Rental firms that run red carpets and party photo spots keep asking us for a fast camera robot: a six-axis arm on its own pedestal that whips a cinema camera round the guests. These units go on and off a truck every night, so they'll get hard use from crews in a hurry. We'd build about 150 a year. Reach is 1,725 mm from the swivel axis to the wrist centre, with a 20 kg payload. At full stretch I want 5 m/s at the wrist within a second from rest, a full turn (180° each way), and moves that repeat within ±0.1 mm. The tool face is ISO 9409-1-50-4-M6. The usual camera kit weighs 6 kg, has 1/4-20 sockets and uses 15 mm rods at 60 mm centres. Crews need to shift it a little to balance it.

We can't drill venue floors, and the thing must not tip when it brakes hard at full reach. Set up, it has to fit a 3.5 m square and weigh under 700 kg. Packed down, it rolls through a 1.3 m opening. No arm cables where a guest can catch them, apart from short camera leads at the wrist, and put an emergency stop on the pedestal. Supply is 400 V three-phase, 3 kW average. The controller comes in its own cabinet.

Parts and labour should stay near €30,000 without camera and controller. We have a general machine shop with welding, printing and assembly. Around us are forges, moulders, foundries of every sort, sheet-metal and tube firms, gear cutters, extruders, composite shops, coaters and electronics houses, so pick what suits.

---

**1. The loaded arm, held out level**

I take 20 kg with its centre 130 mm beyond the tool face. Estimated moving masses are 28 kg for the lower arm, 26 for the elbow, 17 for the forearm and 3 for the wrist.

- J2, shoulder: 9.81 × (28×0.385 + 26×0.77 + 17×1.27 + 3×1.6 + 20×1.795) = 913 N m.
- J3, elbow: 9.81 × (17×0.5 + 3×0.83 + 20×1.025) = 309 N m, with the elbow itself taken as balanced on its axis.
- J4 and J5, roll and bend: 9.81 × (20×0.22 + 3×0.05) = 45 N m.
- J1, swivel: no weight, but about 150 kg m² to accelerate.

**2. Where the 1,725 mm goes**

The shoulder stands 150 mm ahead of the swivel axis; the lower arm is 770 and the forearm 805. With the shoulder on the swivel axis, the lower arm would be 150 longer and J2 would carry at least 66 × 9.81 × 0.15 = 97 N m more.

The lower arm is one-sided. A yoke would resist twist better, but needs a second bearing bored in line. One side leaves one end of J2's axis free for the motor and the other for the harness.

**3. Standing on a floor that can't be drilled**

Under J2's brake (16 N m × 121 = 1,936 N m) I estimate that the floor's reaction moves 1.03 m from the middle. The 3,000 N m that J2's motor could give would move it 1.30 m even with J2's acceleration limited to 2,000°/s², and without that limit could lift two feet. So J2's amplifier holds the motor to the brake's 16 N m. Ballast on feet with a tipping edge at 0.8 m would need 648 × 1.03 / 0.8 = 834 kg. That breaks the 700 kg limit.

So four outriggers carry feet 2,100 mm out on the diagonals, with the tipping edge at 2,100 × cos 45° = 1,485 mm. They are 100 × 5 box tube. The worst foot load is 6.4 kN × 1.03 / 2.10 = 3.1 kN, which bends the tube 1.61 m inboard: 5.0 kN m / 55 cm³ = 91 MPa, under half of S235's yield.

For transport the outriggers pull out of their stirrups and the pedestal rolls on four castors. An inductive sensor beside each inner end keeps the drives off until all four are home, because a hurried crew will forget one.

**4. Drives sized joint by joint**

All six motors are electric servos with brakes. They draw mainly while moving, which suits a 3 kW average better than a hydraulic pack left running.

| Joint | Motor and ratio | Rated / peak, N m | Needed, N m |
|---|---|---|---|
| J1 | 3.7 kW, 35.75 × 80/24 = 119 | 980 / 2,450 | 500 for 1 s to full speed |
| J2 | 3.7 kW, 121 | 1,200 / 1,610 | 913 |
| J3 | 1 kW, 35.57 × 100/26 = 137 | 343 / 858 | 309 |
| J4 | 400 W, 50 × 40/28 = 71 | 45 / 97 | 45 |
| J5 | 400 W, 100 | 45 / 107 | 45 |
| J6 | 400 W, 50 | 29 / 73 | load up to 148 mm off its axis |

J1 to J3 have cycloidal reducers whose angular contact bearings also carry the joint, so no separate main bearings are needed. J4 to J6 have strain wave gears as their last stage, for low play. J2's output is held by 17 M10 screws: 0.1 × 17 × 47 kN × 0.062 m = 5.0 kN m by friction, above the peak.

J2's motor alone could peak at 3,000 N m. Its amplifier is ordered with the current capped at 11 A × 16 / 11.9 = 14.8 A, so it can't push the motor past the brake's 16 N m. That leaves 1,200 × 16 / 11.9 = 1,610 N m.

**5. A wrist that stays slim beside a face**

A motor on J5's axis would hang 120 mm outside a fork that is 144 mm wide over its covers. Instead both wrist motors lie lengthwise in the fork on one holder. Mitre gears turn each drive sideways, and a 5M belt runs forward in each cheek. An eccentric idler tightens each belt.

**6. Fourteen leads inside a moving arm**

A dress pack outside the arm is easier to replace, but the brief rules it out. The harness runs through J1 (bore 56), a cast duct to J2's axis, the hollow lower arm, J3 (bore 35) and J4 (bore 24). Loops between clamps spread the twist. With an estimated 1.24 m free at J1, half a turn is 180 / 1.24 = 145°/m. The wrist has its own plug-in harness, coiled inside the forearm. Two camera leads come out at the fork, and the four leads of the J1 and J2 motors cross a short gap in the open at the turret. Two supply cables plug into the back of the base and curve down into the pedestal, under a guard folded from 2 mm steel.

**7. A full turn that still has a stop**

A fixed 24 mm dog and a 40 mm buffered block at radius 118 would cost 64/118 rad, or 31°. The J1 dog therefore hangs on a pin and swings aside 35°, so it meets the buffer 2 mm past 180° either way. J2 and J3 have buffered stops too. J4 to J6 rely on the controller.

**8. Materials and processes at 150 a year**

- Base in grey iron, turret in ductile iron: low down, mass helps and stiffness matters.
- Lower arm, elbow housing, fork, wrist body, duct and two covers in sand-cast A356. Patterns pay at 150 a year; die-casting tools of this size would not, and milling hollow arms from solid wastes metal and hours. Castings need draft, even walls (9 mm in lower arm and elbow) and 2 to 3 mm of stock on most milled faces.
- Pedestal from laser-cut S235 and sawn tube, welded. The 40 mm floor plate is flame-cut.
- Spindles, flanges and cartridges turned; motor holder and the camera's clamp, slide and shoe milled from 6061.
- J1 and J3 gears and pinions hobbed in 16MnCr5 and case-hardened.
- Harness clamps printed in PA12.
- Bought: motors, reducers, bearings, seals, mitre gears, belts, connectors, castors, feet, plungers, sensors and stop button.

**9. Camera changes in the dark**

The camera hangs from a dovetail slide that shifts 44.5 mm between its stops, 42.5 of it backward. A knob beside the camera and two screws lock it, and two screw heads stop it from sliding out. The 15 mm rods sit in a shoe below the camera.

**10. Assembly and service**

1. Weld the pedestal, face its four pads in one cut, coat it, and fit castors, outriggers and panels.
2. Build J1 on the base, lower the turret on, and bolt this to the pedestal.
3. Add the J1 motor, J2 reducer and motor, lower arm and duct.
4. Add the elbow with its motors.
5. Build the fork and wrist on a bench, with the wrist's harness inside. The wrist belts slide on over pulleys with one flange.
6. Push the forearm into the elbow and tighten the J4 belt.
7. Pull the arm's harness, plug the wrist's into it, clamp both with each axis at mid-range, grease, close the covers, and screw the supply cables' guard to the base's lid.
8. Zero J1 with its gauge pin and the other axes on their marks, hang the camera and test the stops.

Covers at elbow, fork and shoulder open without disturbing a joint.

**11. Check against the brief**

- Reach: met, 150 + 770 + 805 = 1,725 mm.
- Payload 20 kg: not shown yet. With its centre on the flange's axis, 130 mm beyond the face, J3 runs at 90% of its rating, and J4 and J5 have no reserve, on estimated masses. The parts must be weighed and the torque of acceleration added; J4 and J5 may need stronger drives.
- Speed: met, 190°/s × 1.725 m = 5.7 m/s, in 3.32 × 150 / 980 = 0.5 s at rated torque.
- Full turn: met, ±180°.
- Repeatability ±0.1 mm: to be tested. Play between J1's spur gears alone gives 0.18 / 60 / 35.75 × 1,725 = 0.14 mm in total, or ±0.07. The reducers' lost motion and the outriggers' sway come on top and have to be worked out; J1's gears may need closer centres.
- Tipping: to be tested. The brake case leaves 0.45 m, from which the pull of J1's swing at the same moment has yet to be taken. J2's amplifier can't push the motor past the brake's 16 N m, which keeps J2 within the brake case whatever the program asks; J2 starts and stops more slowly for it.
- Floor space: met for everything that stands on the floor, 2 × (1,485 + 80) = 3.13 m square.
- Guests' safety: missed. The stretched arm sweeps beyond that square. There its camera, which ends 0.36 m past the wrist centre, could strike a guest at 3.32 × 2.08 = 6.9 m/s by J1 alone, and at 3.58 × 1.93 + 3.67 × 1.16 + 6.28 × 0.36 = 13.4 m/s when J2, J3 and J5 swing together, so safety scanners must watch the whole sweep and stop the drives when someone steps in. Their range has to be worked out from the arm's stopping distance, and their price counts toward the €30,000.
- Opening: met, 1.15 m over the castors' brake pedals, with the arm folded in line with travel.
- Mass: estimated at 648 kg, so not yet sure: 230 for the arm, 412 for the pedestal with its plates, outriggers, feet, castors and cable guard, and 6 for the camera. Only 52 kg remain for errors and for what the model lacks, so the first unit goes on the scales.
- Hard use: not shown. The life of reducers, belts and harness has to be worked out, and whether the brakes alone hold the folded arm against a truck's jolts.
- Tool face, camera sockets and rods: met, with four M6 on a 50 mm circle, 1/4-20 screws, and 15 mm rods at 2 × 30 = 60 mm centres.
- Balance: met for the kit as drawn, open for one of 6 kg. With lens, small parts, and camera with shoe, the kit's centre lies an estimated (1.28×105 + 0.91×46 − 2.80×14.4) / 4.99 = 27 mm ahead of the flange's axis. A heavier lens that brings the kit to 6 kg makes it (2.29×105 + 0.91×46 − 2.80×14.4) / 6.00 = 40 mm, and no lens at all 0.4 mm. The slide's 42.5 mm backward would cover all three, as long as that heavier lens has its own centre no more than 110 mm ahead. With about 2 mm to spare on estimated weights, the buyer's 6 kg kit has to be tried, and the slide lengthened if it falls short. For this the clamp ends 32 mm ahead of the post's axis; at 60 mm the slide would go only 14.5 mm backward. The knob's 25 mm stud holds its grip 1 mm outside the camera's flank; with 18 mm the grip would stand in the camera's way.
- Cables: missed at one place. Besides the leads at the camera, four short motor leads run in the open between the turret and its two motors. They need a guard; how to hold it on the turret, clear of the leads' bends and with air for both motors, has to be worked out. The supply cables would hang open for nearly 0.3 m behind the base, so they have their guard.
- Emergency stop: met, a two-channel button on a pedestal corner.
- Supply: 400 V met; 3 kW average to be tested.
- €30,000: not costed. Catalogue drives, sand castings and a welded pedestal serve it, but quotes for parts and a count of hours are needed.

Other weak spots: J1's reducer bearing takes an estimated 2,900 N m of tilt in service, so the 3,000 N m of J2's motor would suit emergency stops only, and the amplifier held to 16 N m rules it out there too. J1's stop absorbs a slow overrun, not a crash at full speed; after one it is renewed. That stays open: the stop must be sized for ½ × 150 × 3.32² = 827 J, or a safety-rated limit must slow J1 ahead of it. J5's motor turns 6,000 rpm at 360°/s, to be confirmed when ordering. The model lacks the guard over the turret's motor leads and the safety scanners.

design.py (build123d, millimetres) builds the pieces and their assembly, and ends with product, the parts list, where each made piece names the folder of its shop programs. Its other words: bodies: what moves as one, the first standing still; joins: how the copies of a body hold; joints: a tree, each at 0 in the pose drawn; stops: copies that meet at the end of a range; couples: gears, screws, belts and cables; followers: pushed along until they touch; cables: drawn only; order: each copy with the way it comes from, and how far; show: about six seconds of the product at work; pushed: stays until it is moved on; yearly: how many are made in a year; spec: the ratings, loads, sizes and flows of such a product; drives: what moves each axis; tools: tool points with their payload. Part 1 of 6:

FILE: design.py
"""Six-axis camera robot on a faceted pedestal: 1,725 mm reach, 20 kg payload."""
import math
from bisect import bisect
from functools import cache
from itertools import accumulate
from typing import NamedTuple

from build123d import *


# ---------------------------------------------------------------- axes and pose
PEDESTAL_H = 630
SHOULDER_H, SHOULDER_OFFSET = 465, 150
LOWER_ARM_L, FOREARM_L, FLANGE_L = 770, 805, 90
LEAN = 37
SWIVEL, BEND = 90, 90
FOLD = 90 + LEAN
HEADING = Rot(0, 0, -SWIVEL)  # base and pedestal are drawn with the arm's reach as their x

FIT = 0.03  # on the radius, off the shaft: spigots in their pilots
PRESS = 0.01  # on the radius: bearing rings in and on their seats
RUN = 0.04  # on the radius: the turning parts of bought units
LEAD = 0.5  # lead-in chamfers
EDGE_BREAK, CAST_EDGE_BREAK = 0.3, 0.5  # cut edges that a hand meets are chamfered so far, or tumbled
DRAFT, STOCK, BLEND = 2, 3, 3  # of the castings
FIXTURE_HOLE = 6.6  # for the screws that hold a casting or a plate on the mill
MARK = (3, 2)  # diameter and depth of the zero marks: at its zero, each axis has two of them in line

# ---------------------------------------------------------------- screws: pitch, clearance hole, counterbore, head, socket
INCH = 25.4
CAMERA_THREAD = INCH / 4  # 1/4-20 UNC
METRIC = {3: (0.5, 3.4, 6.5, 5.5, 2.5), 4: (0.7, 4.5, 8, 7, 3), 5: (0.8, 5.5, 10, 8.5, 4), 6: (1, 6.6, 11, 10, 5), 8: (1.25, 9, 15, 13, 6),
          10: (1.5, 11, 18, 16, 8), 12: (1.75, 13.5, 20, 18, 10), 16: (2, 18, 26, 24, 14), 20: (2.5, 22, 33, 30, 17), CAMERA_THREAD: (INCH / 20, 6.8, 11, 9.5, 4.8)}
TAP_DRILL = {3: 2.5, 4: 3.3, 5: 4.2, 6: 5, 8: 6.8, 10: 8.5, 12: 10.2, 16: 14, CAMERA_THREAD: 5.1}
DRILL_POINT = 140


def sin(angle):
    return math.sin(math.radians(angle))


def cos(angle):
    return math.cos(math.radians(angle))


def tan(angle):
    return math.tan(math.radians(angle))


def polar(radius, angle, about=(0, 0)):
    return about[0] + radius * cos(angle), about[1] + radius * sin(angle)


def ring(radius, count, start=0, about=(0, 0)):
    return tuple(polar(radius, start + k * 360 / count, about) for k in range(count))


def corners(x, y, about=(0, 0)):
    return tuple((about[0] + i * x, about[1] + j * y) for i, j in ((1, 1), (-1, 1), (-1, -1), (1, -1)))


def facing(way, level, at=(0, 0, 0)):
    """The plane that looks along way ("+X" to "-Z") at that coordinate. Its x is the piece's X (Y, if it looks along X)."""
    axis = "XYZ".index(way[1])
    origin = [level if k == axis else v for k, v in enumerate(at)]
    return Plane(origin, (0, 1, 0) if axis == 0 else (1, 0, 0), [int(way[0] + "1") * (k == axis) for k in range(3)])


class Holes(NamedTuple):
    """Like holes that enter at a plane and run against its normal."""
    plane: Plane
    spots: tuple
    d: float
    depth: float
    kind: str = "through"  # through, tapped, tapped through, reamed or twist-drilled (these end in the drill's point), or seat (milled, with a flat floor)
    sink: tuple = ()  # counterbore: diameter, depth
    over: float = 0  # how far metal may stand above the plane
    lead: float = 0
    fine: float = 0  # the pitch of a fine thread

    @property
    def pitch(self):
        return self.fine or METRIC[self.d][0]

    def drilled(self):
        """Diameter and depth of the drill that goes first."""
        if self.kind.startswith("tapped"):
            return self.d - self.fine if self.fine else TAP_DRILL[self.d], self.depth + (self.kind == "tapped") * math.ceil(2.5 * self.pitch)
        return (self.d - 0.2, self.depth + 1) if self.kind == "reamed" else (self.d, self.depth)

    def cutters(self):
        r = self.d / 2
        if self.sink:
            side = [(self.sink[0] / 2, self.over), (self.sink[0] / 2, -self.sink[1]), (r, -self.sink[1])]
        elif self.lead:
            side = [(r + self.lead, self.over), (r + self.lead, 0), (r, -self.lead)][not self.over:]
        else:
            side = [(r, self.over)]
        floor = [(0, -self.depth)]
        if self.kind in ("tapped", "reamed"):
            d, depth = self.drilled()
            floor = [(d / 2, -self.depth), (d / 2, -depth), (0, -depth - d / 2 / tan(DRILL_POINT / 2))]
        elif self.kind == "twist-drilled":
            floor = [(0, -self.depth - r / tan(118 / 2))]
        tool = Solid.revolve(half_section((0, self.over), *side, (r, -self.depth), *floor), 360, Axis.Z)
        return [tool.moved(self.plane.location * Pos(*spot)) for spot in self.spots]

    def threads(self):
        ends = [[tuple(self.plane.from_local_coords((*spot, z))) for z in (0, -self.depth)] for spot in self.spots]
        return [{"male": False, "d": self.d, "pitch": self.pitch, "from": a, "to": b} for a, b in ends]


class Screws(NamedTuple):
    """A pattern of screws; grip is what lies between their heads and the tapped face."""
    size: int
    length: float
    grip: float
    spots: tuple
    standard: str = "ISO4762"
    washer: tuple = ()  # a captive one: diameter, thickness

    @property
    def name(self):
        if self.size == CAMERA_THREAD:
            return f"socket cap screw 1/4-20 UNC x {self.length / INCH:g} in"
        if self.washer:
            return f"socket cap screw M{self.size} x {self.length}, 10.9, with captive hardened washer {self.washer[0]} x {self.washer[1]}"
        return f"{self.standard} M{self.size}x{self.length}"

    @property
    def shank(self):
        return self.length - (self.washer[1] if self.washer else 0)

    def tapped(self, plane, through=0):
        return Holes(plane, self.spots, self.size, through or math.ceil(self.shank - self.grip) + max(math.ceil(1.5 * METRIC[self.size][0]), 2), "tapped through" if through else "tapped")

    def clear(self, plane, thickness=0, over=0):
        """Clearance holes from the plane on the heads' side, counterbored if the piece is thicker than the grip."""
        sunk = max(thickness - self.grip, 0)
        sink = (self.washer[0] + 2 if self.washer else METRIC[self.size][2], sunk) if sunk or over else ()
        return Holes(plane, self.spots, METRIC[self.size][1], self.grip + sunk, "through", sink, over)

    def on(self, face):
        """The screws in their places; face is the location of the tapped face."""
        screw = make_screw(self.standard, self.size, self.shank, self.washer)
        return [screw.moved(face * Pos(*spot, self.grip)) for spot in self.spots]


class Dowel(NamedTuple):
    """It clocks two pieces that a pilot centres: pressed into one, it stands proud in a radial slot of the other."""
    d: float
    length: float
    proud: float
    radius: float
    angle: float = 0

    def hole(self, plane):
        return Holes(plane, (polar(self.radius, self.angle),), self.d, self.length - self.proud, "reamed", lead=0.3)

    def slot(self, plane):
        """In the face that looks at the dowel's own."""
        return Pocket(Plane(plane.location * Rot(0, 0, -self.angle)), slot_plan(self.d + 2, self.d + 0.04, (self.radius, 0)), self.proud + 0.5, 0)

    def on(self, face):
        return face * Pos(*polar(self.radius, self.angle), self.proud - self.length)


def mark(plane, spot):
    return Holes(plane, (spot,), *MARK, "blind", over=1)


def seat(plane, d, depth, at=(0, 0), lead=0, over=0):
    return Holes(plane, (at,), d, depth, "seat", (), over, lead)


class Pocket(NamedTuple):
    """A milled outline with a flat floor; without depth it is a face, skimmed off down to the plane."""
    plane: Plane
    points: tuple
    depth: float = 0
    over: float = 2 * STOCK

    def cutters(self):
        return [Solid.extrude(self.plane.offset(-self.depth) * outline(*self.points), self.plane.z_dir * (self.depth + self.over))]


def cut(*features):
    for feature in features:
        add(feature.cutters(), mode=Mode.SUBTRACT, clean=False)


def outline(*points):
    """A flat face from its corners (x, y); a third value chamfers the corner, or rounds it if it is negative."""
    turns = []
    for before, point, after in zip((points[-1], *points), points, (*points[1:], points[0])):
        at, size = Vector(*point[:2]), point[2] if len(point) > 2 else 0
        a, b = ((Vector(*p[:2]) - at).normalized() for p in (before, after))
        half = a.get_angle(b) / 2
        back = size if size >= 0 else -size / tan(half)
        middle = at + (a + b).normalized() * (-size / sin(half) + size) if size < 0 else None
        turns.append((at + a * back, middle, at + b * back))
    edges = []
    for (start, middle, end), following in zip(turns, (*turns[1:], turns[0])):
        if (end - start).length > 1e-6:
            edges.append(Edge.make_line(start, end) if middle is None else Edge.make_three_point_arc(start, middle, end))
        if (following[0] - end).length > 1e-6:
            edges.append(Edge.make_line(end, following[0]))
    face = Face(Wire(edges))
    return face if face.normal_at().Z > 0 else -face


def flat(z, *points):
    return outline(*points).moved(Pos(0, 0, z))


def half_section(*points):
    """The section of a round piece from its corners (radius, z), to be revolved about Z."""
    return Plane.XZ * outline(*points)


def oblong(x0, x1, y0, y1, radius=0):
    return (x0, y0, -radius), (x1, y0, -radius), (x1, y1, -radius), (x0, y1, -radius)


def both_sides(*half):
    """An outline that is symmetric about the x axis, from its corners at +y."""
    return *half, *((p[0], -p[1], *p[2:]) for p in half[::-1] if p[1])


def round_plan(radius, at=(0, 0)):
    return oblong(at[0] - radius, at[0] + radius, at[1] - radius, at[1] + radius, radius)


def slot_plan(length, width, at):
    return oblong(at[0] - length / 2, at[0] + length / 2, at[1] - width / 2, at[1] + width / 2, width / 2)


def turned(*points, at=Plane.XY):
    return Solid.revolve(half_section(*points), 360, Axis.Z).moved(at.location)


def shrunk(points, inset):
    """The corners of an outline, moved inward."""
    area = sum(a[0] * b[1] - a[1] * b[0] for a, b in zip(points, (*points[1:], points[0])))
    out = []
    for before, point, after in zip((points[-1], *points), points, (*points[1:], points[0])):
        a, b = (Vector(q[0] - p[0], q[1] - p[1]).normalized() for p, q in ((before, point), (point, after)))
        shift = (a + b).rotate(Axis.Z, math.copysign(90, area)) * (inset / (1 + a.dot(b)))
        size = point[2] if len(point) > 2 else 0
        out.append((point[0] + shift.X, point[1] + shift.Y, min(size + inset * math.copysign(1, a.cross(b).Z * area), -0.5) if size < 0 else size))
    return out


def layered(points, *levels, at=Plane.XY):
    """A solid through an outline at levels (z, inset)."""
    skin = Solid.make_loft([outline(*shrunk(points, inset)).outer_wire().moved(Pos(0, 0, z)) for z, inset in levels], ruled=True)
    faces = [Face(Wire.make_polygon(f.outer_wire().vertices().sort_by(f.outer_wire()))) if f.geom_type == GeomType.BSPLINE and f.is_planar else f for f in skin.faces()]
    return Solid(Shell(faces)).fix().moved(at.location)


def drafted(points, z0, z1, angle=DRAFT, at=Plane.XY):
    """A boss on an outline that narrows from z0 to z1."""
    return layered(points, (z0, 0), (z1, abs(z1 - z0) * tan(angle)), at=at)


def boss(radius, z0, z1, spot=(0, 0), angle=DRAFT, at=Plane.XY):
    return turned((0, z0), (radius, z0), (radius - abs(z1 - z0) * tan(angle), z1), (0, z1), at=Plane(at.location * Pos(*spot)))


# ---------------------------------------------------------------- flowing bodies, lofted along X through rows
def oval(x, y0, y1, z0, z1, n, *, mid, slope):
    """A section of fullness n, widest at height mid, from where both halves lean in by slope."""
    y, half, edges = (y0 + y1) / 2, (y1 - y0) / 2, []
    for high in (z1 - mid, z0 - mid):
        lean = min(slope * abs(high), 0.6 * half)
        turns = [k * math.pi / 400 for k in range(401)]
        rise = [abs(math.sin(t)) ** (2 / n) if 0 < k < 400 else 0 for k, t in enumerate(turns)]
        fine = [(y + (half - lean * r) * math.copysign(abs(math.cos(t)) ** (2 / n), math.cos(t)), mid + high * r) for t, r in zip(turns, rise)]
        run = [0, *accumulate(math.dist(a, b) for a, b in zip(fine, fine[1:]))]
        spots = [(bisect(run, s := run[-1] * k / 12) - 1, s) for k in range(1, 12)]
        points = [fine[0], *([a + (b - a) * (s - run[i]) / (run[i + 1] - run[i]) for a, b in zip(fine[i], fine[i + 1])] for i, s in spots), fine[-1]]
        ways = [Vector(0, -lean, way * high).normalized() * (run[-1] / 12) for way in (1, -1)]
        edges.append(Edge.make_spline([Vector(x, *p) for p in points], ways, parameters=list(range(13)), scale=False))
    return Wire(edges)


def bevelled(x, y0, y1, z0, z1, across, down, soft, *, mid, slope):
    """A section with flat faces and bevelled edges: the bevels take these shares of its width and height, and soft rounds their creases."""
    edges, bevel = [], across * (y1 - y0) / 2
    for high in (z1 - mid, z0 - mid):
        side = high * (1 - down)
        lean = min(slope * abs(side), 0.5 * bevel)
        line = [Vector(x, *p) for p in ((y1, mid), (y1 - lean, mid + side), (y1 - bevel, mid + high), (y0 + bevel, mid + high), (y0 + lean, mid + side), (y0, mid))]
        last = line[0]
        for k in range(1, 5):
            a, b = (line[k] + (line[j] - line[k]) * soft * (2 if j in (0, 5) else 1) for j in (k - 1, k + 1))
            edges += [Edge.make_line(last, a), Edge.make_bezier(a, line[k], b)]
            last = b
        edges.append(Edge.make_line(last, line[-1]))
    return Wire(edges)


def domed(row, depth, mid):
    """Rows that close the end of a body over depth."""
    x, y0, y1, z0, z1, *rest = row
    y = (y0 + y1) / 2
    return [(x + depth * (1 - math.sqrt(1 - f * f)), y + (y0 - y) * f, y + (y1 - y) * f, mid + (z0 - mid) * f, mid + (z1 - mid) * f, *rest)
            for f in (0.12, 0.2, 0.3, 0.4, 0.5, 0.6, 0.7, 0.8, 0.87, 0.93, 0.97, 0.99, 1)]


def even(rows, count):
    """Rows at even steps, on curves that pass through the given ones and never overshoot them."""
    steps = [math.hypot(b[0] - a[0], max(abs(v - u) for u, v in zip(a[1:5], b[1:5]))) for a, b in zip(rows, rows[1:])]
    rates = [[(v - u) / h for u, v in zip(a, b)] for a, b, h in zip(rows, rows[1:], steps)]
    slopes = [rates[0], *([2 * p * q / (p + q) if p * q > 0 else 0 for p, q in zip(a, b)] for a, b in zip(rates, rates[1:])), rates[-1]]
    out = []
    for i in range(count):
        s, k = i * sum(steps) / (count - 1), 0
        while k < len(steps) - 1 and s > steps[k]:
            s, k = s - steps[k], k + 1
        t, h = s / steps[k], steps[k]
        out.append([(1 + 2 * t) * (1 - t) ** 2 * a + t * (1 - t) ** 2 * h * p + t * t * (3 - 2 * t) * b + t * t * (t - 1) * h * q
                    for a, b, p, q in zip(rows[k], rows[k + 1], slopes[k], slopes[k + 1])])
    return out


def flowing(section, rows, mid, wall=0, start=0, end=0, count=28, at=Plane.XY):
    """A solid through rows (x, y0, y1, z0, z1, ...), parted at height mid; start and end are the depths of domed ends. With wall, the room inside it."""
    def near(k, some):
        return some[max(k - 1, 0)], some[min(k + 1, len(some) - 1)]

    def steep(k, i, some):
        a, b = near(k, some)
        return min(math.hypot(1, (b[i] - a[i]) / (b[0] - a[0])), 4)

    rows = [(r[0], *(r[i] + wall * steep(k, i, rows) * (1 if i % 2 else -1) for i in range(1, 5)), *r[5:]) for k, r in enumerate(rows)]
    if start:
        rows = domed((rows[0][0] + wall, *rows[0][1:]), start - wall, mid) + rows[1:]
    if end:
        rows = rows[:-1] + domed((rows[-1][0] - wall, *rows[-1][1:]), wall - end, mid)[::-1]
    rows = even(rows, count)
    return Solid.make_loft([at * section(*r, mid=mid, slope=tan(DRAFT) * max(steep(k, 1, rows), steep(k, 2, rows))) for k, r in enumerate(rows)])


TOP = facing("+Z", 0)


# ---------------------------------------------------------------- standard parts
@cache
def make_screw(standard, size, length, washer=()):
    pitch, _, _, head, socket = METRIC[size]
    r, tip = size / 2, min(0.12 * size, 0.6)
    top = size
    if standard == "ISO7380":
        head, top, socket = {3: 5.7, 4: 7.6, 5: 9.5, 6: 10.5, 8: 14}[size], 0.55 * size, 0.62 * size
        crown = [(head / 2, 0), (head / 2, 0.15 * top), (0.45 * head, 0.4 * top), (0.33 * head, 0.8 * top), (0.2 * head, top)]
    elif standard in ("ISO4026", "ISO4017"):
        crown, top, socket = [], 0, size / 2 if standard == "ISO4026" else 1.6 * size
    else:
        crown = [(head / 2, 0), (head / 2, 0.9 * top), (head / 2 - 0.1 * top, top)]
    if washer:
        crown, top = [(washer[0] / 2, 0), (washer[0] / 2, washer[1]), *((x, z + washer[1]) for x, z in crown)], top + washer[1]
    with BuildPart() as screw:
        revolve(half_section((0, -length), (r, -length, tip), (r, 0), *crown, (0, top)))
        with BuildSketch(Plane.XY.offset(top)):
            RegularPolygon(socket / 2, 6, major_radius=False)
        if standard == "ISO4017":
            extrude(amount=0.7 * size)
        else:
            extrude(amount=-0.55 * top if top else -0.39 * length, mode=Mode.SUBTRACT)
    return screw.part


@cache
def make_dowel(d, length):
    with BuildPart() as dowel:
        revolve(half_section((0, 0), (d / 2, 0, d / 10), (d / 2, length, d / 10), (0, length)))
    return dowel.part


@cache
def make_nut(size, flats, height):
    with BuildPart() as nut:
        with BuildSketch():
            RegularPolygon(flats / 2, 6, major_radius=False)
        extrude(amount=height)
        revolve(half_section((size / 2, 0), (flats / 2, 0), (0.6 * flats, 0.07 * flats), (0.6 * flats, height - 0.07 * flats), (flats / 2, height), (size / 2, height)), mode=Mode.INTERSECT)
    return nut.part


BALL_TRACK = 2


@cache
def make_bearing_ring(size, outer, track=0):
    bore, outside, width = size
    land, gap = bore / 2 + 0.32 * (outside - bore) / 2, 0.28 * outer
    rib = [(land + gap + step, width / 2 + side * (width / 4 + RUN * outer)) for side in (-1, 1) for step in (0, track)[::-side]] if track else []
    with BuildPart() as race:
        if outer:
            revolve(half_section((outside / 2, width, 0.3), (outside / 2, 0, 0.3), (land + gap, 0), *rib, (land + gap, width)))
        else:
            revolve(half_section((bore / 2, 0, 0.3), (land, 0), *rib, (land, width), (bore / 2, width, 0.3)))
    return race.part


@cache
def make_lip_seal(size):
    shaft, bore, width = size[0] / 2, size[1] / 2, size[2]
    wall = (bore - shaft) / 5
    with BuildPart() as seal:
        revolve(half_section((bore, 0, 0.4 * wall), (bore, width, 0.5), (shaft + 0.75 * wall, width), (shaft - 0.2, 0.3 * width), (shaft + wall, 1), (shaft + 1.75 * wall, 1),
                             (shaft + 1.75 * wall, width - 2), (bore - wall, width - 2), (bore - wall, 0)))
    return seal.part


SHIM_T = 0.5  # as drawn: shims are picked at assembly, in steps of 0.1


@cache
def make_shim(size):
    with BuildPart() as shim:
        revolve(half_section(*oblong(size[0] / 2, size[1] / 2 - 0.05, 0, SHIM_T)))
    return shim.part


CORD, GROOVE_W, GROOVE_DEEP = 2, 2.8, 1.55  # O-rings


@cache
def make_o_ring(bore):
    with BuildPart() as o_ring:
        Torus(bore / 2 + CORD / 2, CORD / 2)
    return o_ring.part


def face_groove(bore, z, way):
    """The groove for an O-ring in a face at z; way is 1 if the metal lies above."""
    r = bore / 2 + CORD / 2
    return half_section(*oblong(r - GROOVE_W / 2, r + GROOVE_W / 2, z, z + way * GROOVE_DEEP))


def spigot_groove(seat_r, z):
    """The corners of the groove for an O-ring round a spigot, with rising z."""
    return [(r, z + side * GROOVE_W / 2) for side in (-1, 1) for r in (seat_r - GROOVE_DEEP, seat_r - FIT)[::side]]


@cache
def make_gland(thread, reach):
    r = thread / 2
    with BuildPart() as gland:
        with BuildSketch():
            RegularPolygon(r + 2, 6, major_radius=False)
        extrude(amount=0.2 * thread)
        revolve(half_section((0, -reach), (r, -reach, LEAD), (r, 0.3 * thread), (r + 1.5, 0.3 * thread), (r + 1.5, 0.9 * thread, -0.25 * thread), (0, 0.9 * thread)))
        Cylinder(0.33 * thread, 4 * thread, mode=Mode.SUBTRACT)
    return gland.part


def thread(male, d, pitch, start, end):
    return [{"male": male, "d": d, "pitch": pitch, "from": start, "to": end}]


# ---------------------------------------------------------------- servomotors: the shaft points along z from the front face
class Motor(NamedTuple):
    frame: float
    lengths: tuple  # flange, stator, brake, encoder
    pilot: tuple  # diameter, height
    shaft: tuple  # diameter, length
    screws: Screws
    rotor: tuple  # radius, length
    cap: float
    key: float  # its width
    seal: float = 0  # the bore of the O-ring in its front face
    shoulder: float = 0  # the diameter of a step on its shaft, for a shim; the key is then loose

    @property
    def waist(self):
        """How far the cut corners lie from the axis."""
        return math.hypot(*self.screws.spots[0]) - METRIC[self.screws.size][3] / 2 - 1

    def sockets(self):
        """Where the power and the encoder lead plug in."""
        _, stator, brake, encoder = self.lengths
        reach = self.frame / 2 + (14 if self.frame > 100 else 0)
        if self.frame > 100:
            return (reach, 0, 22 - stator), (self.cap / 2 + 16, 0, -stator - brake - encoder / 2)
        return [(reach - 1, side * 7, -stator - brake - encoder / 2) for side in (1, -1)]


MAIN_MOTOR = Motor(126, (12, 120, 30, 36), (110, 5), (22, 50), Screws(8, 25, 12, ring(72.5, 4, 45)), (36, 90), 68, 6, 114)  # 130 frame
ELBOW_MOTOR = Motor(80, (8, 90, 30, 26), (70, 3), (16, 27), Screws(5, 14, 8, ring(45, 4, 45)), (21, 60), 56, 5, 72)
ROLL_MOTOR = Motor(60, (6, 70, 28, 22), (50, 3), (14, 25), Screws(4, 14, 6, ring(35, 4, 45)), (15, 46), 42, 5)
WRIST_MOTOR = ROLL_MOTOR._replace(shaft=(10, 19), key=3, seal=52, shoulder=ROLL_MOTOR.shaft[0])  # ordered with a short, stepped shaft for its mitre gear
END_SCREW = Screws(8, 45, 30, ((0, 0),))
SHAFT_END = END_SCREW.tapped(facing("+Z", MAIN_MOTOR.shaft[1]))


def octagon(half, waist):
    return [(x, y, 2 * half - waist * math.sqrt(2)) for x, y in corners(half, half)]


def motor_plan(motor, inset=0):
    """The corners are cut back for the screws; on the large frame they are stepped, so that each side stands out as a rib."""
    half, waist = motor.frame / 2 - inset, motor.waist - inset
    if motor.frame < 100:
        return octagon(half, waist)
    rib, step = half - 32, half - 10
    corner = ((half, rib, 1), (step, rib, 0), (step, waist * math.sqrt(2) - step, 0))
    return [(*polar(x, turn, polar(y, turn + 90)), size) for turn in range(0, 360, 90) for x, y, size in (*corner, *((y, x, size) for x, y, size in corner[::-1]))]


@cache
def make_motor_stator(motor):
    flange, length, _, _ = motor.lengths
    half, bore, room = motor.frame / 2, motor.shaft[0] / 2 + RUN, motor.rotor[0] + 0.5
    with BuildPart() as stator:
        extrude(flat(-flange, *octagon(half, motor.waist + METRIC[motor.screws.size][3] + 0.5)), flange)
        extrude(flat(-length, *motor_plan(motor)), length - flange)
        revolve(half_section((0, 0), (motor.pilot[0] / 2 - FIT, 0), (motor.pilot[0] / 2 - FIT, motor.pilot[1], LEAD), (0, motor.pilot[1])))
        if motor.frame > 100:
            add(turned((0, -20), (15, -20), (15, -6), (12, -6), (12, 0, 1), (0, 0), at=Plane(motor.sockets()[0], z_dir=(1, 0, 0))))
        top = -flange - 4
        revolve(half_section((0, 10), (bore, 10), (bore, top), (room, top), (room, top - motor.rotor[1] - 2), (bore, top - motor.rotor[1] - 2), (bore, -length), (0, -length)), mode=Mode.SUBTRACT)
        if motor.seal:
            revolve(face_groove(motor.seal, 0, -1), mode=Mode.SUBTRACT)
        if motor.shoulder:
            cut(seat(facing("+Z", motor.pilot[1]), motor.shoulder + 2 * RUN, motor.pilot[1] - top))
        cut(motor.screws.clear(facing("-Z", -flange)))
    return stator.part


def shaft_key(motor, z0, z1):
    """A parallel key, DIN 6885 A, as it lies in a shaft of that motor's size."""
    key = motor.key
    return Solid.extrude(facing("+X", motor.shaft[0] / 2 - 0.6 * key) * outline(*oblong(-key / 2, key / 2, z0, z1, key / 2)), (key, 0, 0))


@cache
def make_motor_rotor(motor):
    flange, length, brake, _ = motor.lengths
    r, tip, drum, top = motor.shaft[0] / 2, motor.shaft[1], motor.rotor[0], -flange - 5
    with BuildPart() as rotor:
        revolve(half_section((0, tip), (r, tip, LEAD), (r, top), (drum, top), (drum, top - motor.rotor[1]), (r, top - motor.rotor[1]), (r, -length - brake - 4), (0, -length - brake - 4)))
        if motor.shoulder:
            add(boss(motor.shoulder / 2, top, MOTOR_REACH - MITRE_SEAT - SHIM_T, angle=0))
            add(shaft_key(motor, MOTOR_REACH - MITRE_KEY - KEY_L, MOTOR_REACH - MITRE_KEY), mode=Mode.SUBTRACT)
        else:
            add(shaft_key(motor, motor.pilot[1] + 5, tip - 3))
        if motor.frame > 100:
            cut(SHAFT_END)
    return rotor.part


@cache
def make_motor_brake(motor):
    _, length, brake, _ = motor.lengths
    with BuildPart() as housing:
        add(layered(motor_plan(motor, 1), (-length, 0), (2 - length - brake, 0), (-length - brake, 2)))
        if motor.frame > 100:
            add([boss(5, -length - brake, -length - brake - 6, spot, 0) for spot in ring(motor.waist - 9, 4, 45)])  # the heads of its tie bolts
        Cylinder(motor.shaft[0] / 2 + 0.3, 500, mode=Mode.SUBTRACT)
    return housing.part


@cache
def make_motor_encoder(motor):
    _, length, brake, encoder = motor.lengths
    front, half = -length - brake, motor.cap / 2
    with BuildPart() as cap:
        add(layered(oblong(-half, half, -half, half, 8), (front, 0), (front - encoder + 2, 0), (front - encoder, 2)))
        for x, y, z in motor.sockets()[motor.frame > 100:]:
            extrude(facing("+X", half - 1) * outline(*oblong(y - 6, y + 6, z - 7, z + 7, 2)), x - half + 1)
        cut(seat(facing("+Z", front), motor.shaft[0] + 0.6, 6))
    return cap.part


def keyway(motor, z0, z1):
    r = motor.shaft[0] / 2
    return Pocket(facing("+Z", z1), oblong(0, r + 0.4 * motor.key + 0.3, -motor.key / 2, motor.key / 2), z1 - z0, 0)


# ---------------------------------------------------------------- cycloidal reducers: the output lies along z from the case's seat
class Cycloid(NamedTuple):
    flange: tuple  # radius, thickness
    body: float
    spigot: tuple  # radius, height
    carrier: float
    cap: tuple  # radius, height of the output face
    length: float
    bore: float
    case_screws: Screws
    output_screws: Screws

    @property
    def back(self):
        return -self.spigot[1] - 5


J1_REDUCER = Cycloid((125, 15), 105, (100, 10), 92, (98, 7), 71, 47, Screws(10, 35, 15, ring(116.5, 14)), Screws(10, 90, 75, ring(80, 12, 300)[:11]))
J2_REDUCER = Cycloid((110.5, 16), 93, (90, 5), 80, (86, 7), 72, 17, Screws(10, 35, 16, ring(102, 16)), Screws(10, 40, 20, ring(62, 18)[1:], washer=(20, 2)))
J3_REDUCER = Cycloid((88, 12), 72, (70, 8), 62, (68, 7), 55, 32, Screws(8, 25, 12, ring(80, 12)), Screws(8, 25, 8, ring(52, 12)[1:], washer=(16, 1.6)))
J2_DOWEL, J3_DOWEL = Dowel(10, 30, 14, 62), Dowel(8, 20, 9, 52)  # each in the place of one output screw
GREASE_PLUG = 8, 10  # each gear case has an inlet and an outlet
J1_GREASE_OUTLET = Holes(Plane(Rot(0, 0, 5.5 * 360 / 14) * facing("+X", J1_REDUCER.flange[0]).location), ((0, J1_REDUCER.flange[1] / 2),), GREASE_PLUG[0],
                         J1_REDUCER.flange[0] - J1_REDUCER.carrier + 1, "tapped through")
J2_CASE_SEAL, J2_OUTPUT_SEAL, J1_OUTPUT_SEAL, J3_OUTPUT_SEAL = 184, 100, 134, 122  # no screw hole leads past them
# The J1 reducer is ordered with two more holes in its flange: for the dowel of the stop block, and for a gauge pin, which drops in through the turret at J1's zero
J1_STOP_DOWEL, J1_STOP_SPOT, GAUGE_PIN, GAUGE_R, GAUGE_ANGLE = (12, 30), (0, 115.5), 6, 116.5, 360 / 14  # the angle is from the stop block
J1_FLANGE_HOLES = [Holes(facing("+Z", J1_REDUCER.flange[1]), (J1_STOP_SPOT,), J1_STOP_DOWEL[0], J1_REDUCER.flange[1], lead=LEAD),
                   Holes(facing("+Z", J1_REDUCER.flange[1]), (polar(GAUGE_R, 90 + GAUGE_ANGLE),), GAUGE_PIN, 10, "blind", lead=0.3)]
J1_TUBE_SCREWS, J3_TUBE_SCREWS = Screws(5, 14, 5, ring(55, 4, 15)), Screws(4, 12, 4, ring(38, 4))
J1_GEAR_SCREWS, J3_GEAR_SCREWS = Screws(5, 20, 12, ring(41.5, 8)), Screws(4, 14, 7, ring(27.5, 8))
J1_INPUT, J3_INPUT = (36, 75), (23, 75)  # bore radius, height
CARRIER_HOLES = {
    J1_REDUCER: [J1_REDUCER.output_screws.clear(facing("-Z", J1_REDUCER.back), J1_REDUCER.length - J1_REDUCER.back), J1_TUBE_SCREWS.tapped(facing("-Z", J1_REDUCER.back))],
    J2_REDUCER: [J2_REDUCER.output_screws.tapped(facing("+Z", J2_REDUCER.length)), J2_DOWEL.hole(facing("+Z", J2_REDUCER.length))],
    J3_REDUCER: [J3_REDUCER.output_screws.tapped(facing("+Z", J3_REDUCER.length)), J3_DOWEL.hole(facing("+Z", J3_REDUCER.length)), J3_TUBE_SCREWS.tapped(facing("-Z", J3_REDUCER.back))]}
INPUT_HOLES = {J1_REDUCER: J1_GEAR_SCREWS.tapped(facing("+Z", J1_INPUT[1])), J3_REDUCER: J3_GEAR_SCREWS.tapped(facing("+Z", J3_INPUT[1]))}


@cache
def make_cycloid_case(unit):
    (flange, thick), (spigot, low), top = unit.flange, unit.spigot, unit.length - unit.cap[1]
    with BuildPart() as case:
        revolve(half_section((unit.carrier, -low), (spigot - FIT, -low, 1), (spigot - FIT, 0), (flange, 0, LEAD), (flange, thick, LEAD), (unit.body, thick), (unit.body, top, 1), (unit.carrier, top)))
        if unit == J2_REDUCER:
            revolve(face_groove(J2_CASE_SEAL, 0, 1), mode=Mode.SUBTRACT)
        if unit == J1_REDUCER:
            cut(J1_GREASE_OUTLET, *J1_FLANGE_HOLES)
        cut(unit.case_screws.clear(facing("+Z", thick)))
    return case.part


@cache
def make_cycloid_carrier(unit, seal):
    r, low, top, cap = unit.carrier - RUN, -unit.spigot[1] - RUN, unit.length - unit.cap[1] + RUN, unit.cap[0] - FIT
    with BuildPart() as carrier:
        revolve(half_section((unit.bore, unit.back, LEAD), (r + 4, unit.back, 1), (r + 4, low), (r, low), (r, top), (cap, top), (cap, unit.length, LEAD), (unit.bore, unit.length),
                             (unit.bore, 42), (unit.bore + 6, 42), (unit.bore + 6, 28), (unit.bore, 28)))
        revolve(face_groove(seal, unit.length, -1), mode=Mode.SUBTRACT)
        cut(*CARRIER_HOLES[unit])
    return carrier.part


def input_collar(unit):
    r = unit.bore - RUN
    return (r, 28 + RUN), (r + 6, 28 + RUN), (r + 6, 42 - RUN), (r, 42 - RUN)


@cache
def make_cycloid_sleeve(unit, size):
    bore, top = size
    with BuildPart() as sleeve:
        revolve(half_section((bore, 5), (unit.bore - RUN, 5), *input_collar(unit), (unit.bore - RUN, top, LEAD), (bore, top)))
        cut(INPUT_HOLES[unit])
    return sleeve.part


J2_MOTOR_GAP = 36  # from the motor's face to the reducer's seat


def make_j2_input_gear():
    r, tip, start = J2_REDUCER.bore - RUN, MAIN_MOTOR.shaft[1] - J2_MOTOR_GAP, 7 - J2_MOTOR_GAP
    with BuildPart() as gear:
        revolve(half_section((0, tip), (MAIN_MOTOR.shaft[0] / 2 + 0.01, tip), (MAIN_MOTOR.shaft[0] / 2 + 0.01, start, LEAD), (r, start), *input_collar(J2_REDUCER), (r, 58), (0, 58)))
        cut(keyway(MAIN_MOTOR, start, tip), END_SCREW.clear(facing("+Z", 58), 58 - tip))
    return gear.part


# ---------------------------------------------------------------- strain wave gears of the wrist: size 20, cup type
# J6 is a sealed unit, 38 long to the back of its circular spline and 45.5 to its input bearings; its output lies along z from the case's seat.
WAVE_R, WAVE_RIM, WAVE_L, WAVE_OUTPUT_R, WAVE_PILOT = 41, (43, 14), 28, 30, 10
WAVE_SPIGOT, WAVE_COVER, WAVE_NOSE = (35, 10), (17, 17.5), (14, 27)  # radius, and depth in the wrist body
CUP_R, CUP_WALL, CUP_L, CAM_W = 25.5, 0.5, 28.5, 7.5  # the flexspline, and the width of the wave generator in its mouth
WAVE_SCREWS, WAVE_OUTPUT_SCREWS = Screws(3, 30, 23, ring(38, 12, 15)), Screws(4, 12, 5.5, ring(25, 8, 22.5))
WAVE_OUTPUT_HOLES = WAVE_OUTPUT_SCREWS.tapped(facing("+Z", WAVE_L))
SHAFT_R, COLLAR_R = WRIST_MOTOR.shaft[0] / 2, WRIST_MOTOR.shoulder / 2  # under mitre gears and pulleys, and behind them
MITRE_KEY, PULLEY_KEY, KEY_L = 13, 58, 8  # where the keys begin, from the mitres' apex; their length
J6_MOUTH, J6_RACE = 2 - WAVE_SPIGOT[1], (14, 22)


def make_j6_case():
    (spigot, sunk), (cover, deep), (nose, back), (low, high), bore = WAVE_SPIGOT, WAVE_COVER, WAVE_NOSE, J6_RACE, COLLAR_R + RUN
    with BuildPart() as case:
        revolve(half_section((bore, -back), (nose, -back, 1), (nose, -deep), (cover, -deep, 1), (cover, -sunk), (spigot - FIT, -sunk, 1),
                             *spigot_groove(spigot, -sunk / 2), (spigot - FIT, 0), (WAVE_R, 0, LEAD), (WAVE_R, WAVE_RIM[1]), (*WAVE_RIM, 1), (WAVE_RIM[0], WAVE_L - 1, LEAD),
                             (WAVE_OUTPUT_R, WAVE_L - 1), (WAVE_OUTPUT_R, high), (WAVE_OUTPUT_R + 2, high), (WAVE_OUTPUT_R + 2, low), (CUP_R + RUN, low), (CUP_R + RUN, J6_MOUTH - RUN), (bore, J6_MOUTH - RUN)))
        cut(WAVE_SCREWS.clear(facing("+Z", WAVE_L - 1), WAVE_L - 1))
    return case.part


def make_j6_output():
    r, low, high = WAVE_OUTPUT_R - RUN, J6_RACE[0] + RUN, J6_RACE[1] - RUN
    with BuildPart() as output:
        revolve(half_section((0, low), (CUP_R - CUP_WALL, low), (CUP_R - CUP_WALL, J6_MOUTH), (CUP_R, J6_MOUTH), (CUP_R, low), (r + 2, low), (r + 2, high), (r, high), (r, WAVE_L, LEAD),
                             (WAVE_PILOT, WAVE_L, LEAD), (WAVE_PILOT, WAVE_L - 3), (0, WAVE_L - 3)))
        cut(WAVE_OUTPUT_HOLES)
    return output.part


def make_j6_wave_generator():
    tip, shoulder, cam = MITRE_TOE + 1 - J6_FACE, MITRE_SEAT + SHIM_T - J6_FACE, CUP_R - CUP_WALL - RUN
    with BuildPart() as generator:
        revolve(half_section((0, tip), (SHAFT_R, tip, LEAD), (SHAFT_R, shoulder), (COLLAR_R, shoulder), (COLLAR_R, J6_MOUTH), (cam, J6_MOUTH), (cam, J6_MOUTH + CAM_W), (COLLAR_R, J6_MOUTH + CAM_W),
                             (COLLAR_R, J6_RACE[0] - RUN), (0, J6_RACE[0] - RUN)))
        add(shaft_key(WRIST_MOTOR, MITRE_KEY - J6_FACE, MITRE_KEY + KEY_L - J6_FACE), mode=Mode.SUBTRACT)
    return generator.part


# J5 has no room for a housed unit, so a component set is built into the wrist; it is drawn from the wrist centre along its axis
# The flexspline is screwed to the wrist body from inside its cup. The circular spline lies between the input cover and a sleeve, on which the wrist's near bearing runs.
CHEEK_SEAT, J5_FLANGE_R, J5_BODY_R = 51, 47, 38
CUP_FACE, CUP_BOSS, CUP_SPOTS = 20, (8, 16, 3), ring(12, 8, -22.5)  # bore, outside and thickness of its boss
SPLINE_R, SPLINE_Z, SPLINE_PILOT = 35, (CUP_FACE + 21.5, CUP_FACE + 29), (27, 3)
J5_CASE_SCREWS, SPLINE_SCREWS = Screws(4, 10, 4, ring(43, 8)), Screws(3, 16, 11, ring(31, 16, 11.25))
J5_OUTPUT_SCREWS, J5_DOWELS, J5_DOWEL, J5_DOWEL_DEEP = Screws(5, 14, CUP_BOSS[2], CUP_SPOTS[:6]), CUP_SPOTS[6:], (4, 8), 3.5  # the dowels stand in blind holes, over J6's mitre gear
PULLEY_Z, CHEEK_TOP = (56, 68.5), CHEEK_SEAT + J5_CASE_SCREWS.grip  # over the pulleys' flanges, which leave 10.5 for the belt
SHAFT_BEARING, TAIL_BEARING, WRIST_BEARING = (10, 22, 6), (8, 16, 5), (60, 78, 10)
INPUT_BEARING_AT, TAIL_BEARING_AT, WRIST_BEARING_AT, CAM_HUB, CAM_KEY = 48, 16, 22, (10.5, 33), 36  # the wave generator's hub: radius, from


def make_j5_spline():
    (low, high), (pilot, step) = SPLINE_Z, SPLINE_PILOT
    with BuildPart() as spline:
        revolve(half_section((CUP_R + RUN, low - step), (pilot - PRESS, low - step, 0.3), (pilot - PRESS, low), (SPLINE_R - PRESS, low, 0.3), (SPLINE_R - PRESS, high, 0.3), (CUP_R + RUN, high)))
        cut(SPLINE_SCREWS._replace(grip=high - low).clear(facing("+Z", high)))
    return spline.part


def make_j5_flexspline():
    bore, outside, floor, mouth = *CUP_BOSS[:2], CUP_FACE + CUP_BOSS[2], CUP_FACE + CUP_L
    with BuildPart() as cup:
        revolve(half_section((bore + FIT, CUP_FACE, 0.3), (outside - PRESS, CUP_FACE, 0.2), (outside - PRESS, floor - CUP_WALL), (CUP_R, floor - CUP_WALL, -1.5), (CUP_R, mouth), (CUP_R - CUP_WALL, mouth),
                             (CUP_R - CUP_WALL, floor, -1), (bore + FIT, floor)))
        cut(J5_OUTPUT_SCREWS.clear(facing("+Z", floor)), Holes(facing("+Z", floor), J5_DOWELS, J5_DOWEL[0] + 0.04, CUP_BOSS[2]))
    return cup.part


def make_j5_wave_generator():
    (hub, start), cam, mouth, face = CAM_HUB, CUP_R - CUP_WALL - RUN, CUP_FACE + CUP_L, INPUT_BEARING_AT - 1
    with BuildPart() as generator:
        revolve(half_section((SHAFT_R, start, 0.3), (hub, start, LEAD), (hub, mouth - CAM_W), (cam, mouth - CAM_W, LEAD), (cam, mouth), (15, mouth), (15, face), (HUB_STEP, face), (HUB_STEP, INPUT_BEARING_AT),
                             (SHAFT_R, INPUT_BEARING_AT)))
        cut(keyway(WRIST_MOTOR, start, INPUT_BEARING_AT))
    return generator.part


# ---------------------------------------------------------------- teeth
class Gear(NamedTuple):
    module: float
    teeth: int

    @property
    def pitch_r(self):
        return self.module * self.teeth / 2

    @property
    def tip_r(self):
        return self.pitch_r + self.module

    @property
    def backlash(self):
        return 0.06 * self.module

    def half_gap(self, r):
        """Half the angle between two involute flanks at radius r, in degrees."""
        base = self.pitch_r * cos(20)
        involute = [math.tan(a) - a for a in (math.acos(min(base / v, 1)) for v in (r, self.pitch_r))]
        return 90 / self.teeth + math.degrees(self.backlash / 2 / self.pitch_r + involute[0] - involute[1])

    def gaps(self):
        """All that lies outside the teeth; a tooth stands on the x axis."""
        root, start, step = self.pitch_r - 1.25 * self.module, self.pitch_r - 0.9 * self.module, 360 / self.teeth
        radii = (start, self.pitch_r, self.tip_r + 0.1)
        edges = []
        for k in range(self.teeth):
            middle = (k + 0.5) * step
            down, up, after = ([polar(r, at + side * self.half_gap(r)) for r in radii] for at, side in ((middle, -1), (middle, 1), (middle + step, -1)))
            floor = [polar(root + 0.02 * self.module, middle + side * 0.5 * self.half_gap(start)) for side in (-1, 1)]
            edges += [Edge.make_three_point_arc(*down[::-1]), Edge.make_spline([down[0], *floor, up[0]]), Edge.make_three_point_arc(*up), Edge.make_line(up[2], after[2])]
        return Face(Wire.make_circle(self.tip_r + 3), [Wire(edges)])


def hob(gear, z0, z1):
    extrude(gear.gaps().moved(Pos(0, 0, z0)), z1 - z0, dir=(0, 0, 1), mode=Mode.SUBTRACT, clean=False)


# Mitre gears are drawn from their apex, with a gap on the x axis.
MITRE, MITRE_FACE, MITRE_TOE, MITRE_BACK, MITRE_HUB = Gear(1.25, 20), 6, 8, 23, 11
HUB_STEP, MITRE_SEAT = 6.9, MITRE_BACK + 1  # the radius and the face that bear on a bearing's inner ring, or on a shim
MITRE_SHIM = (10, 16)  # behind one gear of each pair: it sets the backlash
SET_SCREW = 4, 6
MITRE_SET = Holes(facing("+Y", MITRE_HUB), ((0, 4 - MITRE_BACK),), SET_SCREW[0], MITRE_HUB - SHAFT_R + 1, "tapped through")


@cache
def make_mitre_gear():
    cone, m = MITRE.pitch_r / sin(45), MITRE.module
    virtual = Gear(m, MITRE.teeth / cos(45))
    toe = 1 - MITRE_FACE / cone

    def point(height, across=0, share=1):
        return Vector((cone + height) * sin(45), across, (cone - height) * cos(45)) * share

    def rim(height, share=1):
        return point(height, 0, share).X, point(height, 0, share).Z

    flank = [(r * cos(virtual.half_gap(r)) - cone, r * sin(virtual.half_gap(r)) + 0.05) for r in (cone + h * m for h in (-1.25, -0.5, 0.3, 1.4))]
    gap = Solid.make_loft([Wire.make_polygon([point(h, side * w, share) for side in (1, -1) for h, w in flank[::side]]) for share in (toe - 0.05, 1.05)], ruled=True)
    with BuildPart() as gear:
        revolve(half_section((SHAFT_R, rim(-1.8 * m, toe)[1]), rim(-1.8 * m, toe), rim(m, toe), rim(m), rim(-1.7 * m), (MITRE_HUB, MITRE_BACK, LEAD), (HUB_STEP, MITRE_BACK), (HUB_STEP, MITRE_SEAT), (SHAFT_R, MITRE_SEAT, 0.3)))
        with PolarLocations(0, MITRE.teeth):
            add(gap, mode=Mode.SUBTRACT)
        cut(MITRE_SET, keyway(WRIST_MOTOR, 0, MITRE_SEAT))
    return gear.part


BELT_PITCH, BELT_W, BELT_T, BELT_CORD = 5, 9, 1.7, 0.57  # 5M: the back's thickness, and how far the cords lie over the pulley


def pulley_r(teeth):
    return teeth * BELT_PITCH / 2 / math.pi - BELT_CORD


def belt_grooves(teeth, z0, z1):
    with BuildSketch(Plane.XY.offset(z0)) as grooves:
        with PolarLocations(pulley_r(teeth) - 0.5, teeth):
            Circle(1.6)
    extrude(grooves.sketch, z1 - z0, mode=Mode.SUBTRACT)


PULLEY_TEETH, PULLEY_FLANGE_R = 20, 17.3
PULLEY_R, BELT_Z = pulley_r(PULLEY_TEETH), sum(PULLEY_Z) / 2
PULLEY_SET = Holes(facing("+Y", PULLEY_R), ((0, -BELT_Z),), SET_SCREW[0], PULLEY_R - SHAFT_R + 1, "tapped through")


@cache
def make_pulley(flanges):
    """The driven pulleys have no outer flange, so that the belts slide on from the side."""
    low, high = PULLEY_Z
    outer = [(PULLEY_R, high - 1), (PULLEY_FLANGE_R, high - 1), (PULLEY_FLANGE_R, high)] if flanges == 2 else [(PULLEY_R, high, LEAD)]
    with BuildPart() as pulley:
        revolve(half_section((SHAFT_R, low - 1, 0.3), (HUB_STEP, low - 1), (HUB_STEP, low), (PULLEY_FLANGE_R, low), (PULLEY_FLANGE_R, low + 1), (PULLEY_R, low + 1), *outer, (SHAFT_R, high)))
        belt_grooves(PULLEY_TEETH, low + 1, high + 1 - flanges)
        cut(PULLEY_SET, keyway(WRIST_MOTOR, low - 1, high))
    return pulley.part

def belt_run(wheels, grown):
    """The outline round wheels (x, y, radius), counter-clockwise; one with a negative radius presses on it from outside."""
    pairs = list(zip(wheels, (*wheels[1:], wheels[0])))
    normals = [math.degrees(math.atan2(b[1] - a[1], b[0] - a[0]) - math.acos((a[2] - b[2]) / math.dist(a[:2], b[:2]))) for a, b in pairs]
    edges = []
    for (a, b), enter, leave in zip(pairs, (normals[-1], *normals), normals):
        wrap = (leave - enter) % math.copysign(360, a[2])
        edges += [Edge.make_three_point_arc(*(polar(a[2] + grown, enter + share * wrap, a) for share in (0, 0.5, 1))), Edge.make_line(*(polar(wheel[2] + grown, leave, wheel) for wheel in (a, b)))]
    return Wire(edges)


def belt(wheels, middle):
    with BuildPart() as band:
        extrude(Face(belt_run(wheels, BELT_T - 0.02), [belt_run(wheels, 0.02)]).moved(Pos(0, 0, middle)), BELT_W / 2, both=True)
    return band.part


# Each wrist belt has its own idler: a roller on an eccentric, which is turned by a key and locked by its screw
IDLER_R, IDLER_HUB, IDLER_THROW, IDLER_SEAT, IDLER_X, IDLER_PRESS = 16, 11.5, 6, 51.5, -170, 16  # the last: how far it presses the belt in
IDLER_SPOT = (IDLER_X, PULLEY_R + BELT_T + IDLER_R - IDLER_PRESS)
IDLER_SCREW = Screws(5, 20, 11, ((IDLER_X + IDLER_THROW, IDLER_SPOT[1]),))
IDLER_Z = (PULLEY_Z[0] + 1, PULLEY_Z[1] - 1)


def make_wrist_belt(centres):
    return belt([(0, 0, PULLEY_R), (*IDLER_SPOT, -IDLER_R - BELT_T), (-centres, 0, PULLEY_R)], BELT_Z)


@cache
def make_idler_eccentric():
    (low, high), top = IDLER_Z, PULLEY_Z[1]
    with BuildPart() as eccentric:
        revolve(half_section((0, IDLER_SEAT), (IDLER_HUB + 1, IDLER_SEAT, LEAD), (IDLER_HUB + 1, low - RUN), (IDLER_HUB - RUN, low - RUN), (IDLER_HUB - RUN, high + RUN), (IDLER_HUB + 1, high + RUN),
                             (IDLER_HUB + 1, top), (0, top)))
        cut(IDLER_SCREW._replace(spots=((IDLER_THROW, 0),)).clear(facing("+Z", top), top - IDLER_SEAT))
        with BuildSketch(Plane.XY.offset(top)):
            with Locations((-IDLER_THROW + 1, 0)):
                RegularPolygon(2.5, 6, major_radius=False)
        extrude(amount=-5, mode=Mode.SUBTRACT)
    return eccentric.part


@cache
def make_idler_roller():
    with BuildPart() as roller:
        revolve(half_section((IDLER_HUB, IDLER_Z[0]), (IDLER_R, IDLER_Z[0], 0.3), (IDLER_R, IDLER_Z[1], 0.3), (IDLER_HUB, IDLER_Z[1])))
    return roller.part


# ---------------------------------------------------------------- pedestal: drawn from the floor under its middle
PEDESTAL = HEADING * Pos(0, 22, 0)
ON_DECK = (0, -22)  # where the swivel axis stands
DECK_HALF, DECK_CUT, DECK_T, SLOPE = 261, 45, 3, 15
SKIN_TOP, PANEL_T, FACET_T = PEDESTAL_H - DECK_T, 2, 3
TOP_PLATE_T, TOP_PLATE_HALF, TOP_PLATE_CUT = 20, 256.1, 39.5
FLOOR_PLATE_Z, FLOOR_PLATE_HALF, FLOOR_PLATE_BEVEL = (160, 200), 386, 1.5
BOX_TUBE, LEG_SPOT = (80, 5, 10), 185  # width, wall, corner radius
# The feet stand so far out that the weight holds the shoulder's brake in any pose, and its motor, which the amplifier holds to the brake's torque,
# each with the push that it gives at the shoulder's height. For transport the outriggers pull out of their stirrups.
OUTRIGGER_TUBE, OUTRIGGER, FOOT_AT, FOOT_THREAD = (100, 5, 10), (220, 2150), 2100, 20
# An outrigger slides in with 3 of play each way. Its load then seats it on two pads, one in the inner stirrup and one under the floor plate's corner.
STIRRUP_AT, STIRRUP_T, STIRRUP_BAR, STIRRUP_PLAY = (300, 460), 20, 25, 3
SLIDE_PAD, SLIDE_PAD_AT = (STIRRUP_T, 80), 490
FOOT_BASE, FOOT_TOP, ANCHOR_HOLES = (80, 12), 200, (13.5, 62)  # radius and thickness; for two M12 floor anchors: diameter, radius
CASTOR_AT, CASTOR_H, CASTOR_EAR, FLOOR_HOLE = 450, 155, (56, 55), 320  # each castor stands under an ear of the floor plate: its length past the castor, its half width
# A sensor beside each outrigger's inner end, past both stirrups, keeps the drives off until all four are home
SENSOR, SENSOR_SCREWS = (40, 66, 40), Screws(5, 30, 20, ((0, 22), (0, -22)))
SENSOR_SPOT = (OUTRIGGER[0] + SENSOR[0] / 2, -95)
# The base stands on four pads, which are faced in one cut after welding and left bare; the deck is cut away round them
MOUNT_PAD_D, MOUNT_PAD_T, MOUNT_PAD_ROOM = 54, DECK_T + 1, 64
FOOT_BOLTS, BASE_DOWELS, BASE_DOWEL = 260, ((139, 0), (-139, 0)), (12, 30)
BASE_BOLTS = Screws(16, 45, 16, corners(FOOT_BOLTS / 2, FOOT_BOLTS / 2), washer=(30, 4))
DECK_SCREWS = Screws(8, 16, DECK_T, (*corners(205, 205), *corners(135, 218), *corners(218, 135), (218, 0), (-218, 0), (0, -218)), "ISO7380")
CASTOR_SCREWS = Screws(8, 16, 4, corners(40, 30))
STOP_SOCKET_THREAD, STOP_SOCKET_SPOT, STOP_SOCKET_ROOM, STOP_SOCKET_TOP = (16, 1.5), (-78, 218), 30, 44  # for the leads of stop button and sensors, inside the connector box
EARTH_SCREW, EARTH_ROOM = Screws(6, 10, 1, ((60, 205),)), 52  # on a bare spot of the top plate, inside the connector box


def moved_spots(spots, by):
    return tuple((x + by[0], y + by[1]) for x, y in spots)


def spots_in(place, spots):
    return tuple(tuple((place * Pos(*spot)).position)[:2] for spot in spots)


def cut_square(half, corner):
    return [(x, y, corner) for x, y in corners(half, half)]


def deck_holes(plane, depth, tapped):
    def pattern(size, spots):
        return Holes(plane, spots, size if tapped else METRIC[size][1], depth, "tapped through" if tapped else "through")

    socket = Holes(plane, (STOP_SOCKET_SPOT,), STOP_SOCKET_THREAD[0], depth, "tapped through", fine=STOP_SOCKET_THREAD[1])
    return [pattern(DECK_SCREWS.size, DECK_SCREWS.spots), pattern(BASE_BOLTS.size, MOUNT_SPOTS) if tapped else Holes(plane, MOUNT_SPOTS, MOUNT_PAD_ROOM, depth),
            EARTH_SCREW.tapped(plane) if tapped else Holes(plane, EARTH_SCREW.spots, EARTH_ROOM, depth), socket if tapped else Holes(plane, socket.spots, STOP_SOCKET_ROOM, depth),
            Holes(plane, moved_spots(BASE_DOWELS, ON_DECK), BASE_DOWEL[0] + (0 if tapped else 1), depth)]


MOUNT_SPOTS, MOUNT_PAD_HOLE = moved_spots(BASE_BOLTS.spots, ON_DECK), Holes(facing("+Z", MOUNT_PAD_T), ((0, 0),), METRIC[BASE_BOLTS.size][1], MOUNT_PAD_T)
TOP_PLATE_HOLES = deck_holes(facing("+Z", TOP_PLATE_T), TOP_PLATE_T, True)
FLOOR_PLATE_T = FLOOR_PLATE_Z[1] - FLOOR_PLATE_Z[0]
FLOOR_PLATE_SIDE = (*both_sides((FLOOR_PLATE_HALF, -CASTOR_EAR[1], -20), (CASTOR_AT + CASTOR_EAR[0], -CASTOR_EAR[1], -15)), (FLOOR_PLATE_HALF, FLOOR_PLATE_HALF, DECK_CUT))
FLOOR_PLATE_PLAN = [(*spots_in(Rot(0, 0, 90 * k), [corner[:2]])[0], corner[2]) for k in range(4) for corner in FLOOR_PLATE_SIDE]
FLOOR_PLATE_WINDOW = Holes(facing("-Z", 0), ((0, 0),), FLOOR_HOLE, FLOOR_PLATE_T)
FLOOR_PLATE_FIXTURE = Holes(facing("-Z", 0), ring(340, 4), FIXTURE_HOLE, FLOOR_PLATE_T)
CASTOR_PLACES, SENSOR_PLACES = ([Rot(0, 0, turn + 90 * k) * Pos(*spot) for k in range(4)] for turn, spot in ((0, (CASTOR_AT, 0)), (45, SENSOR_SPOT)))
FLOOR_PLATE_HOLES = [pattern._replace(spots=tuple((x, -y) for place in places for x, y in spots_in(place, pattern.spots))).tapped(facing("-Z", 0))
                     for pattern, places in ((CASTOR_SCREWS, CASTOR_PLACES), (SENSOR_SCREWS, SENSOR_PLACES))]


def plate(points, thickness, *features):
    with BuildPart() as sheet:
        extrude(outline(*points), thickness)
        cut(*features)
    return sheet.part


def make_deck():
    return plate(cut_square(DECK_HALF, DECK_CUT), DECK_T, *deck_holes(facing("+Z", DECK_T), DECK_T, False))


def make_top_plate():
    return plate(cut_square(TOP_PLATE_HALF, TOP_PLATE_CUT), TOP_PLATE_T, *TOP_PLATE_HOLES)


def make_floor_plate():
    with BuildPart() as floor:
        extrude(outline(*FLOOR_PLATE_PLAN), FLOOR_PLATE_T)
        cut(FLOOR_PLATE_WINDOW)
        chamfer(floor.edges().filter_by(Plane.XY), FLOOR_PLATE_BEVEL)
        cut(*FLOOR_PLATE_HOLES, FLOOR_PLATE_FIXTURE)
    return floor.part


@cache
def make_mounting_pad():
    with BuildPart() as pad:
        with BuildSketch():
            Circle(MOUNT_PAD_D / 2)
        extrude(amount=MOUNT_PAD_T)
        cut(MOUNT_PAD_HOLE)
    return pad.part


def box_tube(plane, size):
    width, wall, radius = size
    with BuildSketch(plane) as section:
        RectangleRounded(width, width, radius)
        RectangleRounded(width - 2 * wall, width - 2 * wall, radius - wall, mode=Mode.SUBTRACT)
    return section.sketch


LEG_L = SKIN_TOP - TOP_PLATE_T - FLOOR_PLATE_Z[1]
OUTRIGGER_W = OUTRIGGER_TUBE[0]
OUTRIGGER_Z = -STIRRUP_PLAY - OUTRIGGER_W / 2  # its middle, under the floor plate
PLUNGER_THREAD, PLUNGER_PIN = (12, 1.5), (8, 8)  # a sprung index plunger in the outer stirrup drops into the outrigger when that is home: diameter and stroke of its pin
OUTRIGGER_HOLES = [Holes(facing("+Z", OUTRIGGER_W / 2), ((FOOT_AT, 0),), METRIC[FOOT_THREAD][1], OUTRIGGER_W),
                   Holes(facing("-Y", -OUTRIGGER_W / 2), ((STIRRUP_AT[1], 0),), PLUNGER_PIN[0] + 2 * STIRRUP_PLAY + 1, OUTRIGGER_TUBE[1])]
# A stirrup is drawn from the middle of its top; its screw presses the outrigger against the other leg.
STIRRUP_HALF, STIRRUP_WINDOW = OUTRIGGER_W / 2 + STIRRUP_BAR, OUTRIGGER_W + 2 * STIRRUP_PLAY
STIRRUP_PLAN = ((STIRRUP_HALF, 0), (OUTRIGGER_W / 2 + STIRRUP_PLAY, 0), (OUTRIGGER_W / 2 + STIRRUP_PLAY, -STIRRUP_WINDOW, -6), (-OUTRIGGER_W / 2, -STIRRUP_WINDOW, -6),
                (-OUTRIGGER_W / 2, 0), (-STIRRUP_HALF, 0), (-STIRRUP_HALF, -STIRRUP_WINDOW - STIRRUP_BAR, -20), (STIRRUP_HALF, -STIRRUP_WINDOW - STIRRUP_BAR, -20))
STIRRUP_SCREW = Screws(10, 35, 35 - STIRRUP_BAR, ((OUTRIGGER_Z, STIRRUP_T / 2),))
STIRRUP_HOLE = STIRRUP_SCREW.tapped(facing("+X", STIRRUP_HALF), STIRRUP_BAR - STIRRUP_PLAY)
PLUNGER_HOLE = Holes(facing("-X", -STIRRUP_HALF, (0, OUTRIGGER_Z, STIRRUP_T / 2)), ((0, 0),), PLUNGER_THREAD[0], STIRRUP_BAR, "tapped through", fine=PLUNGER_THREAD[1])
SLIDE_PAD_PLAN = oblong(-SLIDE_PAD[0] / 2, SLIDE_PAD[0] / 2, -SLIDE_PAD[1] / 2, SLIDE_PAD[1] / 2, 2)


@cache
def make_leg():
    with BuildPart() as leg:
        extrude(box_tube(Plane.XY, BOX_TUBE), LEG_L)
    return leg.part
